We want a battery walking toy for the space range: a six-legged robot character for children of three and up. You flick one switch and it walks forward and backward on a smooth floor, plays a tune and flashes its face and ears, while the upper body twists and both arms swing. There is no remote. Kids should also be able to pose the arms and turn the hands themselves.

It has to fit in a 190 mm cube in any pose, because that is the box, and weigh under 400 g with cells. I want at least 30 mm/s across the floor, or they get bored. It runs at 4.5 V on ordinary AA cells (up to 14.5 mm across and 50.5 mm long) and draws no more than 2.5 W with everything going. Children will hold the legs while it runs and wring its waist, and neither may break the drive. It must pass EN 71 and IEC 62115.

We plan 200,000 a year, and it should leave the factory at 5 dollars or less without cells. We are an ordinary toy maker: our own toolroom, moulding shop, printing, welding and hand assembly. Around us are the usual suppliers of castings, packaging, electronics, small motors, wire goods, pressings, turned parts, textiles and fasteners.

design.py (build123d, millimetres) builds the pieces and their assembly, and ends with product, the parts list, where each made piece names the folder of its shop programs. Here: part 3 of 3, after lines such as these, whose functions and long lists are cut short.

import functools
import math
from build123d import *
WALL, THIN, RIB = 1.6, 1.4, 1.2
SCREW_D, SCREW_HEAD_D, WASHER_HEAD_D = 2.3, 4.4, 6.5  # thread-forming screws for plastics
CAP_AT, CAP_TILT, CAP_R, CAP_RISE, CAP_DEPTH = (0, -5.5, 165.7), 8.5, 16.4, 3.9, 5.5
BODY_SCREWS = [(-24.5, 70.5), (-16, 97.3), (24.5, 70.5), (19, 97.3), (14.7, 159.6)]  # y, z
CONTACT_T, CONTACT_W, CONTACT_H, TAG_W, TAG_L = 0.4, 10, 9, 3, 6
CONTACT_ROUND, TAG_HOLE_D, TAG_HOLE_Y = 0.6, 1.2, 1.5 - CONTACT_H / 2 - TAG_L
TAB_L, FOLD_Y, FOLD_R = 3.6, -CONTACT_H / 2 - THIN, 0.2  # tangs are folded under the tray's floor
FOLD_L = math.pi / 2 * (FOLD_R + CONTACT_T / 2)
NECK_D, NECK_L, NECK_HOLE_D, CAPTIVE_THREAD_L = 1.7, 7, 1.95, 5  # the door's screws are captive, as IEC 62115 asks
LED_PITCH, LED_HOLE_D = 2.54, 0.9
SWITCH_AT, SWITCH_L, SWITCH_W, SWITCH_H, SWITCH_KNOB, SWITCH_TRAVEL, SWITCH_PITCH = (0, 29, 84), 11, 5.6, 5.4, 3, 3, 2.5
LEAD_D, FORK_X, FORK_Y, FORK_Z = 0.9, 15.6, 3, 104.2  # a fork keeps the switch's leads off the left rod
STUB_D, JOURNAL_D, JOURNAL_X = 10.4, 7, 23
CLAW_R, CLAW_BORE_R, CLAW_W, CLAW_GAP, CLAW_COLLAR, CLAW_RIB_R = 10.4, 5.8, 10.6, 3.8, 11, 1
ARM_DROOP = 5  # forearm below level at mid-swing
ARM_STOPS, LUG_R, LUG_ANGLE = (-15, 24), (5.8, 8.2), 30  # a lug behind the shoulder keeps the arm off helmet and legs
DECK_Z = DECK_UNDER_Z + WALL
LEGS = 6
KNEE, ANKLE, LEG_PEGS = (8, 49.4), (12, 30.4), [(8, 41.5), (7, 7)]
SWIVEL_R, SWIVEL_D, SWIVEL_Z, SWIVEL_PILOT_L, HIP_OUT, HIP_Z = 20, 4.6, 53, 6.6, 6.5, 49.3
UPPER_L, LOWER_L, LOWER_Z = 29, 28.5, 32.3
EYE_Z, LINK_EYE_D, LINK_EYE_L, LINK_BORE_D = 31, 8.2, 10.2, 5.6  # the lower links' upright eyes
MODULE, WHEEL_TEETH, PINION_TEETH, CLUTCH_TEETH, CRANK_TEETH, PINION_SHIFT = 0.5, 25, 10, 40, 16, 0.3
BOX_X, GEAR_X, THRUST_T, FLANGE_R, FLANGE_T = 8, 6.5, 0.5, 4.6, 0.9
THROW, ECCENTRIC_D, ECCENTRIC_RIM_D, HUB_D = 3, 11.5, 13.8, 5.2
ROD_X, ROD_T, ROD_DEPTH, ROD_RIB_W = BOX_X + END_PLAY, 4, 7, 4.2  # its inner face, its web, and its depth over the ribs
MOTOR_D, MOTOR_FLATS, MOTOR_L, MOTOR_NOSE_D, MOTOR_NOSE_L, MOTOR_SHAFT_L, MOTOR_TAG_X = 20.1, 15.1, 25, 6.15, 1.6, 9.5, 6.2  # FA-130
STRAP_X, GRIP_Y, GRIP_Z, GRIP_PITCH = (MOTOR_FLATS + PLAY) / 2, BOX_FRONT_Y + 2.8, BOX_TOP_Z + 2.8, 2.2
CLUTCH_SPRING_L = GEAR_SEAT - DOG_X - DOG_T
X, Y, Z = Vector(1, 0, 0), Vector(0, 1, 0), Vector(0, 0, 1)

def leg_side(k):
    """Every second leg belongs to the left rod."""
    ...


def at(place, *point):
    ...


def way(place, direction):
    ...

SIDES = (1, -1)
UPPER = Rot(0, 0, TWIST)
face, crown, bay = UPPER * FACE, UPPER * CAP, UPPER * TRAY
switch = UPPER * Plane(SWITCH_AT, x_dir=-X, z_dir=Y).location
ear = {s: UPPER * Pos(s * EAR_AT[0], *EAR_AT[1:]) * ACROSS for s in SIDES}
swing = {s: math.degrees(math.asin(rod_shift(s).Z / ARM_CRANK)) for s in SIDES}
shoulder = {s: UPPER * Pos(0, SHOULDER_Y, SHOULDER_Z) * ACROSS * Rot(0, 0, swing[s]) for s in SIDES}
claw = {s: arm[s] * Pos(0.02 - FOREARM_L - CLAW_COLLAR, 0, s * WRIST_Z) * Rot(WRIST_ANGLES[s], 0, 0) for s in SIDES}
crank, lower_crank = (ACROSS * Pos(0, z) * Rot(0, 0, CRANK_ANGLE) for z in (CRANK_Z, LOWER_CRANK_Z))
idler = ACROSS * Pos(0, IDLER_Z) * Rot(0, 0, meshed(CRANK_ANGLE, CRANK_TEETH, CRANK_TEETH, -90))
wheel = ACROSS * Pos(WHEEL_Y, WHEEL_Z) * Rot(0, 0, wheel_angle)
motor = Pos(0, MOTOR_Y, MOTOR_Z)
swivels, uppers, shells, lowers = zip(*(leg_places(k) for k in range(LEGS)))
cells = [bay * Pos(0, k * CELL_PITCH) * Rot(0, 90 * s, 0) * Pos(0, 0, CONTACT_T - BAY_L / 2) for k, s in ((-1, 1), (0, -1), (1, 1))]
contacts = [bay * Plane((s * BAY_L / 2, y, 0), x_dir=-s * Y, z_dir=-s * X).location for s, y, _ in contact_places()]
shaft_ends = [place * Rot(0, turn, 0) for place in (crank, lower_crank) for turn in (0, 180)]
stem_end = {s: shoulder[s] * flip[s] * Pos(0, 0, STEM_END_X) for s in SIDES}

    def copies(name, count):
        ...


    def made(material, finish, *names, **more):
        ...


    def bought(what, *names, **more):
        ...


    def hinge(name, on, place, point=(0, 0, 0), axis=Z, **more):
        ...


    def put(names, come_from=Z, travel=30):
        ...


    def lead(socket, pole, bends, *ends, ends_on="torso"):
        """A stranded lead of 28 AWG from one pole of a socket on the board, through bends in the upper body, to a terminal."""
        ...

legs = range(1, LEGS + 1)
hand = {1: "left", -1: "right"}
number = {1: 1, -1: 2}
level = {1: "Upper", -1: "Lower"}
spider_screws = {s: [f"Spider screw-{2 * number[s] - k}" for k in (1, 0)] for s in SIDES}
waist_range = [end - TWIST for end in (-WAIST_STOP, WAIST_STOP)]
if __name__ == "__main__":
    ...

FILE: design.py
    arm_range = {s: [end - ARM_DROOP - swing[s] for end in ARM_STOPS] for s in SIDES}
    tripod = {s: [k for k in legs if leg_side(k - 1) == s] for s in SIDES}
    left = way(UPPER, X)
    tag = (0, FOLD_Y - FOLD_R - CONTACT_T / 2, TAG_HOLE_Y - FOLD_Y + FOLD_L - FOLD_R)
    sprung_contacts = ("End contact-2", "Bridge contact-1", "Bridge contact-2")
    motor_name = "brushed DC motor, size 130, 4.5 V 0.35 A 7500 rpm, with knurled shaft and 100 nF suppressor"

    motor_loop = [(2, -1.5, 11), (7, 2.5, 9), (11, -1.5, 5), (8.5, -7.5, 2), (3, -7.8, 0.5), (0.2, -3.5, 0), (0, 0, 0), (0.4, 3, 0), (3, 7, 0)]
    clips = [put(f"E-clip-{k + 1}", way(place, -X), 4) for k, place in enumerate(shaft_ends)]
    body_screws = copies("Body screw", len(BODY_SCREWS))

    product = {
        "name": "Six-legged walking toy robot",
        "yearly": 200000,
        "pieces": {
            **made("ABS", "white plastic", "Body left", "Body right", "Cell door", "Cell tray", "Lamp holder", "Arm left", "Arm right",
                   "Arm cover left", "Arm cover right", "Wrist keeper", "Leg half A", "Leg half B"),
            **made("ABS", "black plastic", "Top ring", "Lower plate", "Waist retainer", "Gearbox left", "Gearbox right", "Rod left", "Rod right",
                   "Upper spider", "Lower spider", "Leg insert", "Chest insert", "Face plate", "Crown cap", "Ear bezel left", "Ear bezel right", "Claw"),
            **made("ABS", "black plastic", "Rod guard"),  # cut from sheet
            **made("acetal (POM)", "white plastic", "Worm", "Worm wheel", "Clutch gear", "Clutch dog", "Crank gear", "Idler", "Arm crank"),
            **made("acetal (POM)", "black plastic", "Eccentric", "Swivel", "Upper link", "Lower link"),
            **made("PC", "#50555c clear", "Visor"),
            # Lenses and domes are translucent and take the colour of their lamps
            "Red lens": {"folder": "eye_lens", "material": "PS", "finish": "#ff5a6e plastic"},
            "Blue lens": {"folder": "eye_lens", "material": "PS", "finish": "#46a8ff plastic"},
            **made("ABS", "#f2e6ee plastic", "Ear dome"),  # a clear grade, since the ears take the knock of a fall
            **made("free-cutting steel 11SMnPb30", "zinc steel", "Crank shaft"),
            **made("stainless steel 304", "stainless steel", "Clutch spring", "Arm spring"),
            **made("spring steel", "nickel", "Cell spring"),
            **made("steel DC01", "nickel", "Bridge contact", "End contact", set=True),
            **made("FR4", "green plastic", "Board"),
            **bought("TAPPING 2.3x6", "Board screw", "Spider screw"),
            **bought("TAPPING 2.3x8", "Plate screw", "Gearbox screw", "Body screw", "Face screw", "Retainer screw"),
            **bought("captive thread-forming screw 2.3 x 12, with a neck 1.7 x 7", "Door screw", material="steel", finish="zinc steel", grams=0.4,
                     threads=[{"male": True, "d": SCREW_D, "pitch": -1, "from": [0, 0, -NECK_L], "to": [0, 0, -NECK_L - CAPTIVE_THREAD_L]}]),
            **bought("washer-head thread-forming screw 2.3 x 6", "Swivel screw", "Link screw", "Arm screw", material="steel",
                     finish="zinc steel", grams=0.35, threads=[{"male": True, "d": SCREW_D, "pitch": -1, "from": [0, 0, 0], "to": [0, 0, -6]}]),
            **bought("centre-grooved pin ISO 8742 2 x 8", "Hip pin", material="steel", finish="zinc steel", grams=0.2),
            **bought("DIN6799 1.9", "E-clip"),
            **bought("ORING 4x1", "Wrist ring"),
            **bought("ISO2338 2x14", "Wheel pin"),
            **bought("CELL AA", "Cell", grams=23),
            **bought("LED 3", "Red LED", finish="red plastic"),
            **bought("LED 3", "Blue LED", finish="blue plastic"),
            **bought("self-flashing colour LED 3 mm, 4.5 V 15 mA", "Ear LED", material="PC", finish="#b5e02a plastic", grams=0.15),
            **bought(motor_name, "Motor", material="steel", finish="zinc steel", grams=16),
            **bought(motor_name, "Motor shaft", material="steel", finish="stainless steel", grams=1),
            **bought("speaker 29 mm, 8 ohm 0.5 W", "Speaker", material="steel", finish="black plastic", grams=6),
            **bought("slide switch SPDT, 6 V 2 A", "Switch", material="steel", finish="zinc steel", grams=0.9),
            **bought("slide switch SPDT, 6 V 2 A", "Switch knob", material="PA6", finish="black plastic", grams=0.1),
        },
        "bodies": {
            "cage": ["Top ring-1"],
            # The clutch gear turns with the crank until the dog slips
            "crank": ["Crank shaft-1", "Crank gear-1", "Eccentric-1", "Eccentric-2", "E-clip-1", "E-clip-2", "Clutch gear-1", "Clutch dog-1",
                      "Clutch spring-1"],
            "lower crank": ["Crank shaft-2", "Crank gear-2", "Eccentric-3", "Eccentric-4", "E-clip-3", "E-clip-4"],
            "idler": ["Idler-1"],
            "worm wheel": ["Worm wheel-1"],
            "rotor": ["Motor shaft-1", "Worm-1"],
            **{f"{hand[s]} spider": [f"Rod {hand[s]}-1", f"Rod guard-{number[s]}", f"{level[s]} spider-1", *spider_screws[s],
                                     *(f"Link screw-{k}" for k in tripod[s])] for s in SIDES},
            **{f"swivel {k}": [f"Swivel-{k}", f"Swivel screw-{k}", f"Hip pin-{k}"] for k in legs},
            **{f"upper link {k}": [f"Upper link-{k}"] for k in legs},
            **{f"leg {k}": [f"Leg half A-{k}", f"Leg half B-{k}", f"Leg insert-{k}"] for k in legs},
            **{f"lower link {k}": [f"Lower link-{k}"] for k in legs},
            "torso": ["Body left-1", "Body right-1", *body_screws, "Chest insert-1", "Visor-1", "Face plate-1", "Red lens-1", "Blue lens-1",
                      "Lamp holder-1", "Face screw-1",
                      "Red LED-1", "Blue LED-1", "Board-1", *copies("Board screw", 2), "Crown cap-1", "Speaker-1", "Ear bezel left-1",
                      "Ear bezel right-1", *copies("Ear dome", 2),
                      *copies("Ear LED", 2), "Cell tray-1", *copies("Bridge contact", 2), *copies("End contact", 2), *copies("Cell spring", 3),
                      *copies("Cell", 3), "Cell door-1",
                      *copies("Door screw", 2), "Switch-1"],
            "switch": ["Switch knob-1"],
            **{f"{hand[s]} arm crank": [f"Arm crank-{number[s]}"] for s in SIDES},
            **{f"{hand[s]} arm": [f"Arm {hand[s]}-1", f"Arm cover {hand[s]}-1", f"Wrist keeper-{number[s]}", f"Arm spring-{number[s]}",
                                  f"Arm screw-{number[s]}"] for s in SIDES},
            **{f"{hand[s]} claw": [f"Claw-{number[s]}", f"Wrist ring-{number[s]}"] for s in SIDES},
        },
        "joins": [
            ["Worm-1", "Motor shaft-1", "press"],
            *[[f"Crank gear-{k}", f"Crank shaft-{k}", "press"] for k in (1, 2)],
            *[[f"Eccentric-{k}", f"Crank shaft-{(k + 1) // 2}", "press"] for k in (1, 2, 3, 4)],
            *[[f"Hip pin-{k}", f"Swivel-{k}", "press"] for k in legs],
            *[[f"Leg half A-{k}", f"Leg half B-{k}", "glue"] for k in legs],
            *[[name, f"Arm {hand[s]}-1", "glue"] for s in SIDES for name in (f"Arm cover {hand[s]}-1", f"Wrist keeper-{number[s]}")],
            *[[f"Ear bezel {hand[s]}-1", f"Body {hand[s]}-1", "glue"] for s in SIDES],
            *[[f"Ear LED-{number[s]}", f"Body {hand[s]}-1", "glue"] for s in SIDES],
            ["Face plate-1", "Lamp holder-1", "glue"],
            *[[f"Rod guard-{number[s]}", f"Rod {hand[s]}-1", "glue"] for s in SIDES],
            *[[name, "Board-1", "solder"] for name in ("Red LED-1", "Blue LED-1")],
            *[[name, "Cell tray-1", "stake"] for name in copies("Bridge contact", 2) + copies("End contact", 2)],  # folded tangs
            *[[f"Cell spring-{k + 1}", name, "solder"] for k, name in enumerate(sprung_contacts)],
        ],
        # Gearbox, clutch, eccentrics and pivots run in grease. The waist swings 15 degrees each way, the shoulders 18.
        "joints": [
            hinge("crank", "cage", crank), hinge("lower crank", "cage", lower_crank), hinge("idler", "cage", idler, (0, 0, GEAR_X - 1)),
            hinge("worm wheel", "cage", wheel), hinge("rotor", "cage", motor),
            *[hinge(f"{hand[s]} spider", "crank", crank, (s * THROW, 0, s * (ROD_X + ROD_T / 2))) for s in SIDES],
            *[joint for k in legs for joint in (
                hinge(f"swivel {k}", "cage", swivels[k - 1], (0, SWIVEL_Z - HIP_Z + 3, 0), Y),
                {**hinge(f"upper link {k}", f"swivel {k}", uppers[k - 1]), "name": f"hip {k}"},
                {**hinge(f"leg {k}", f"upper link {k}", shells[k - 1], (*KNEE, 0)), "name": f"knee {k}"},
                {**hinge(f"lower link {k}", f"leg {k}", shells[k - 1], (*ANKLE, 0)), "name": f"lower pivot {k}"})],
            {**hinge("torso", "cage", UPPER, (0, 0, DECK_Z + 1), range=waist_range), "name": "waist"},
            *[{**hinge(f"{hand[s]} arm crank", "torso", shoulder[s], (0, 0, s * (JOURNAL_X + 1))), "name": f"{hand[s]} shoulder"} for s in SIDES],
            *[{**hinge(f"{hand[s]} arm", f"{hand[s]} arm crank", shoulder[s], (0, 0, s * (JOURNAL_X + 1)), range=arm_range[s],
                       holds_by=[f"Arm crank-{number[s]}", f"Arm cover {hand[s]}-1"]), "name": f"{hand[s]} arm setting"} for s in SIDES],
            *[{**hinge(f"{hand[s]} claw", f"{hand[s]} arm", claw[s], (CLAW_COLLAR + 1, 0, 0), X,
                       holds_by=[f"Wrist ring-{number[s]}", f"Arm {hand[s]}-1"]), "name": f"{hand[s]} wrist"} for s in SIDES],
            {"name": "switch", "type": "slide", "on": "torso", "moves": "switch", "at": switch.position, "axis": way(switch, X),
             "range": [0, SWITCH_TRAVEL], "holds_by": ["Switch knob-1", "Switch-1"]},
        ],
        "stops": [
            *[{"joint": "switch", "at": end, "between": ["Switch knob-1", "Switch-1"]} for end in (0, SWITCH_TRAVEL)],
            *[{"joint": "waist", "at": end, "between": ["Body left-1", "Top ring-1"]} for end in waist_range],
            *[{"joint": f"{hand[s]} arm setting", "at": end, "between": [f"Arm cover {hand[s]}-1", f"Body {hand[s]}-1"]}
              for s in SIDES for end in arm_range[s]],
        ],
        "loops": [
            *[{"between": [f"{hand[s]} spider", "lower crank"], "at": at(lower_crank, s * THROW, 0, s * (ROD_X + ROD_T / 2)), "axis": X} for s in SIDES],
            *[{"between": [f"lower link {k}", f"{hand[leg_side(k - 1)]} spider"], "at": at(lowers[k - 1], 0, EYE_Z - LOWER_Z + end, 0),
               "axis": Z} for k in legs for end in (-LINK_EYE_L / 3, LINK_EYE_L / 3)],  # both ends of the upright pin, which keeps the link level
        ],
        "couples": [
            {"follows": "worm wheel", "drive": "crank", "ratio": -CLUTCH_TEETH / PINION_TEETH, "between": ["Worm wheel-1", "Clutch gear-1"]},
            {"follows": "rotor", "drive": "worm wheel", "ratio": WHEEL_TEETH, "between": ["Worm-1", "Worm wheel-1"]},
            {"follows": "idler", "drive": "crank", "ratio": -1, "between": ["Idler-1", "Crank gear-1"]},
            {"follows": "lower crank", "drive": "idler", "ratio": -1, "between": ["Crank gear-2", "Idler-1"]},
        ],
        "followers": [
            {"joint": "waist", "between": ["Body left-1", "Rod left-1"], "pushed": True},
            *[{"joint": f"{hand[s]} shoulder", "between": [f"Arm crank-{number[s]}", f"Rod {hand[s]}-1"], "pushed": True} for s in SIDES],
        ],
        "springs": [{"copy": f"Arm spring-{number[s]}", "from": [f"{hand[s]} arm", stem_end[s].position],
                     "to": [f"{hand[s]} arm crank", at(stem_end[s], 0, 0, CLUTCH_SPRING_L)]} for s in SIDES],
        # One rail: three AA cells, 4.5 V and 0.6 A, through a 0.75 A resettable fuse on the board and then the slide switch (the stop).
        # It feeds the speaker's transistor and the ear lamps; the motor's H-bridge (1.2 A stalled) through a 0.5 A resettable fuse of its own;
        # and, through a diode and 100 uF that bridge the motor's starts, the 1.8 V controller with the eye lamps' resistors.
        # The eye lamps stand in the board; cells, switch, motor, speaker and ear lamps each have a pair of leads and a plug.
        "cables": [
            lead("cells", -1, [(-9, -13, 126), (-20, -4, 137), (-26, 0, 144)], at(contacts[2], tag)),
            lead("cells", 1, [(-9, -14, 124), (-3, -7, 127), (10, -4, 123), (19, -2, 117.5), (25, 0.5, 116)], at(contacts[3], tag)),
            *[lead("switch", p, [(15 - p, -14, 115), *[(FORK_X - p / 2, FORK_Y + y, FORK_Z) for y in (-4, 0, 3)], (FORK_X - p / 2, 13, 103),
                                 (10 - p, 21.5, 101), (4 - p, 24, 96), (-1.3 - p, 22, 89)],
                   at(switch, (p + 1) * SWITCH_PITCH / 2, 0, -SWITCH_H - 1.7)) for p in SIDES],
            # The motor's leads twist in a slack loop, between the plug and the grip on the gearbox
            *[lead("motor", p, [], *[Vector(-x * p, GRIP_Y + y, GRIP_Z + z + p * GRIP_PITCH / 2) for x, y, z in motor_loop],
                   at(motor, -p * MOTOR_TAG_X, 0, MOTOR_L + 2.5), ends_on="cage") for p in SIDES],
            *[lead("speaker", p, [(-3 * p, -19, 146), (-8 * p, -10, 152.5)], at(crown, -9 * p, 0, -CAP_DEPTH - 1.8)) for p in SIDES],
            *[lead("ear left", p, [(15, -19 + p / 2, 137), (22, -11 + p, 129.5)], at(ear[1], p * LED_PITCH / 2, 0, -WALL - 5)) for p in SIDES],
            # The right ear's lead has a loop, so that it is plugged in while its half still lies beside the other
            *[lead("ear right", p, [(-11 - p, -17, 143), (-19 - p, -14, 145), (-27 - p, -19, 141), (-28 - p, -26, 131), (-26 - p, -25, 120),
                                    (-20 - p, -18, 117), (-17, -11 + p, 122), (-22, -9 + p, 128)], at(ear[-1], p * LED_PITCH / 2, 0, WALL + 5))
              for p in SIDES],
        ],
        "tools": [{"on": f"Claw-{number[s]}", "at": claw[s].position, "payload_kg": 0} for s in SIDES],
        # 1 mN m at 7500 rpm, through 100:1 at 35 %; the clutch slips at the peak
        "drives": [{"joint": "crank", "by": ["Motor-1", "Motor shaft-1"], "rated": 0.035, "peak": 0.035, "speed": 450}],
        "balances": True,
        "order": [
            {"group": "motor", "steps": [put(["Motor-1", "Motor shaft-1"]), put("Worm-1", -Z, 12)]},
            *[{"group": f"crank {k}", "steps": [put(f"Crank shaft-{k}"), put(f"Crank gear-{k}", X, 20)]} for k in (1, 2)],
            # The left rod and its eccentrics prove the timing, and bear the shafts, while the gearbox is still open
            {"group": "gearbox", "steps": [
                put("Gearbox left-1"), put(["Idler-1", "Wheel pin-1"], -X), put("@crank 1", -X), put("@crank 2", -X),
                put("Rod left-1", X), put(["Eccentric-1", "Eccentric-3"], X), *clips[::2],
                put("Worm wheel-1", -X), put("@motor", -X), put("Clutch spring-1", -X), put("Clutch dog-1", -X), put("Clutch gear-1", -X),
                put("Gearbox right-1", -X), put(copies("Gearbox screw", 3), -X),
                put("Rod right-1", -X), put(["Eccentric-2", "Eccentric-4"], -X), *clips[1::2],
                put("Rod guard-1", X), put("Rod guard-2", -X)]},
            *[{"group": f"hip {k}", "steps": [put(f"Swivel-{k}"), put(f"Upper link-{k}", way(uppers[k - 1], X), 12),
                                              put(f"Hip pin-{k}", way(uppers[k - 1], Z), 12)]} for k in legs],
            *[{"group": f"{hand[s]} tripod", "steps": [put(f"{level[s]} spider-1"), put([f"Lower link-{k}" for k in tripod[s]], -s * Z, 12),
                                                       put([f"Link screw-{k}" for k in tripod[s]], -s * Z, 12)]} for s in SIDES],
            *[{"group": f"{hand[s]} claw", "steps": [put(f"Claw-{number[s]}"), put(f"Wrist ring-{number[s]}", way(claw[s], X), 8)]} for s in SIDES],
            *[{"group": f"{hand[s]} arm", "steps": [put(f"Arm {hand[s]}-1"), put(f"@{hand[s]} claw", -s * left),
                                                    put(f"Wrist keeper-{number[s]}", -s * left),
                                                    put(f"Arm cover {hand[s]}-1", -s * left)]} for s in SIDES],
            *[{"group": f"{hand[s]} half", "steps": [
                put(f"Body {hand[s]}-1"), put(f"Ear LED-{number[s]}", -s * left, 45), put(f"Ear dome-{number[s]}", s * left),
                put(f"Ear bezel {hand[s]}-1", s * left), put(f"@{hand[s]} arm", s * left), put(f"Arm crank-{number[s]}", -s * left),
                put(f"Arm spring-{number[s]}", -s * left), put(f"Arm screw-{number[s]}", -s * left)]} for s in SIDES],
            {"group": "board", "steps": [put("Board-1"), put(["Red LED-1", "Blue LED-1"], way(face, Z), 15)]},
            {"group": "face", "steps": [
                put("Face plate-1"), put(["Red lens-1", "Blue lens-1"], way(face, -Z), 12), put("Lamp holder-1", way(face, -Z), 12),
                put("Face screw-1", way(face, Z), 12), put("@board", way(face, -Z), 15), put(copies("Board screw", 2), way(face, -Z), 12),
                put("Visor-1", way(face, Z), 12)]},
            *[{"group": f"sprung contact {k + 1}", "steps": [put(name), put(f"Cell spring-{k + 1}", way(cells[k], Z), 8)]}
              for k, name in enumerate(sprung_contacts)],
            {"group": "tray", "steps": [put("Cell tray-1"), put("End contact-1", way(bay, Z)),
                                        *[put(f"@sprung contact {k + 1}", way(bay, Z)) for k in range(len(cells))]]},
            {"group": "crown", "steps": [put("Crown cap-1"), put("Speaker-1", way(crown, -Z), 12)]},
            {"group": "drive", "steps": [put("@gearbox"), put("Waist retainer-1", Z, 60)]},
            {"group": "body", "steps": [
                put("@left half"), put(["Switch-1", "Switch knob-1"], -left), put("@face", -left, 50), put("@drive", -left, 50),
                put("@tray", -left, 50), put("@crown", -left), put("Chest insert-1", -left), put("@right half", -left, 50), put(body_screws, -left, 50)]},
            put("Top ring-1"), *[put(f"@hip {k}", -Z) for k in legs], put(copies("Swivel screw", LEGS)),
            put("@body", Z, 50), put(copies("Retainer screw", 2), -Z, 35),
            *[put(name, -Z) for s in SIDES for name in (f"@{hand[s]} tripod", spider_screws[s])],
            put("Lower plate-1", -Z), put(copies("Plate screw", 3), -Z),
            *[put(f"{name}-{k}", way(shells[k - 1], s * Z), 14) for k in legs
              for name, s in (("Leg half B", -1), ("Leg insert", 1), ("Leg half A", 1))],
            put(copies("Cell", 3), way(bay, Z)), put("Cell door-1", way(bay, Z)), put(copies("Door screw", 2), way(bay, Z)),
        ],
        "show": [{"move": {"switch": SWITCH_TRAVEL}, "seconds": 0.4}, {"light": True, "seconds": 0.4},
                 {"move": {"crank": 1440}, "seconds": 3.2, "steady": True}, {"move": {"crank": 720}, "seconds": 1.6, "steady": True}],
        "spec": {"grams": 350, "volts": 4.5, "watts": 2.5},
    }
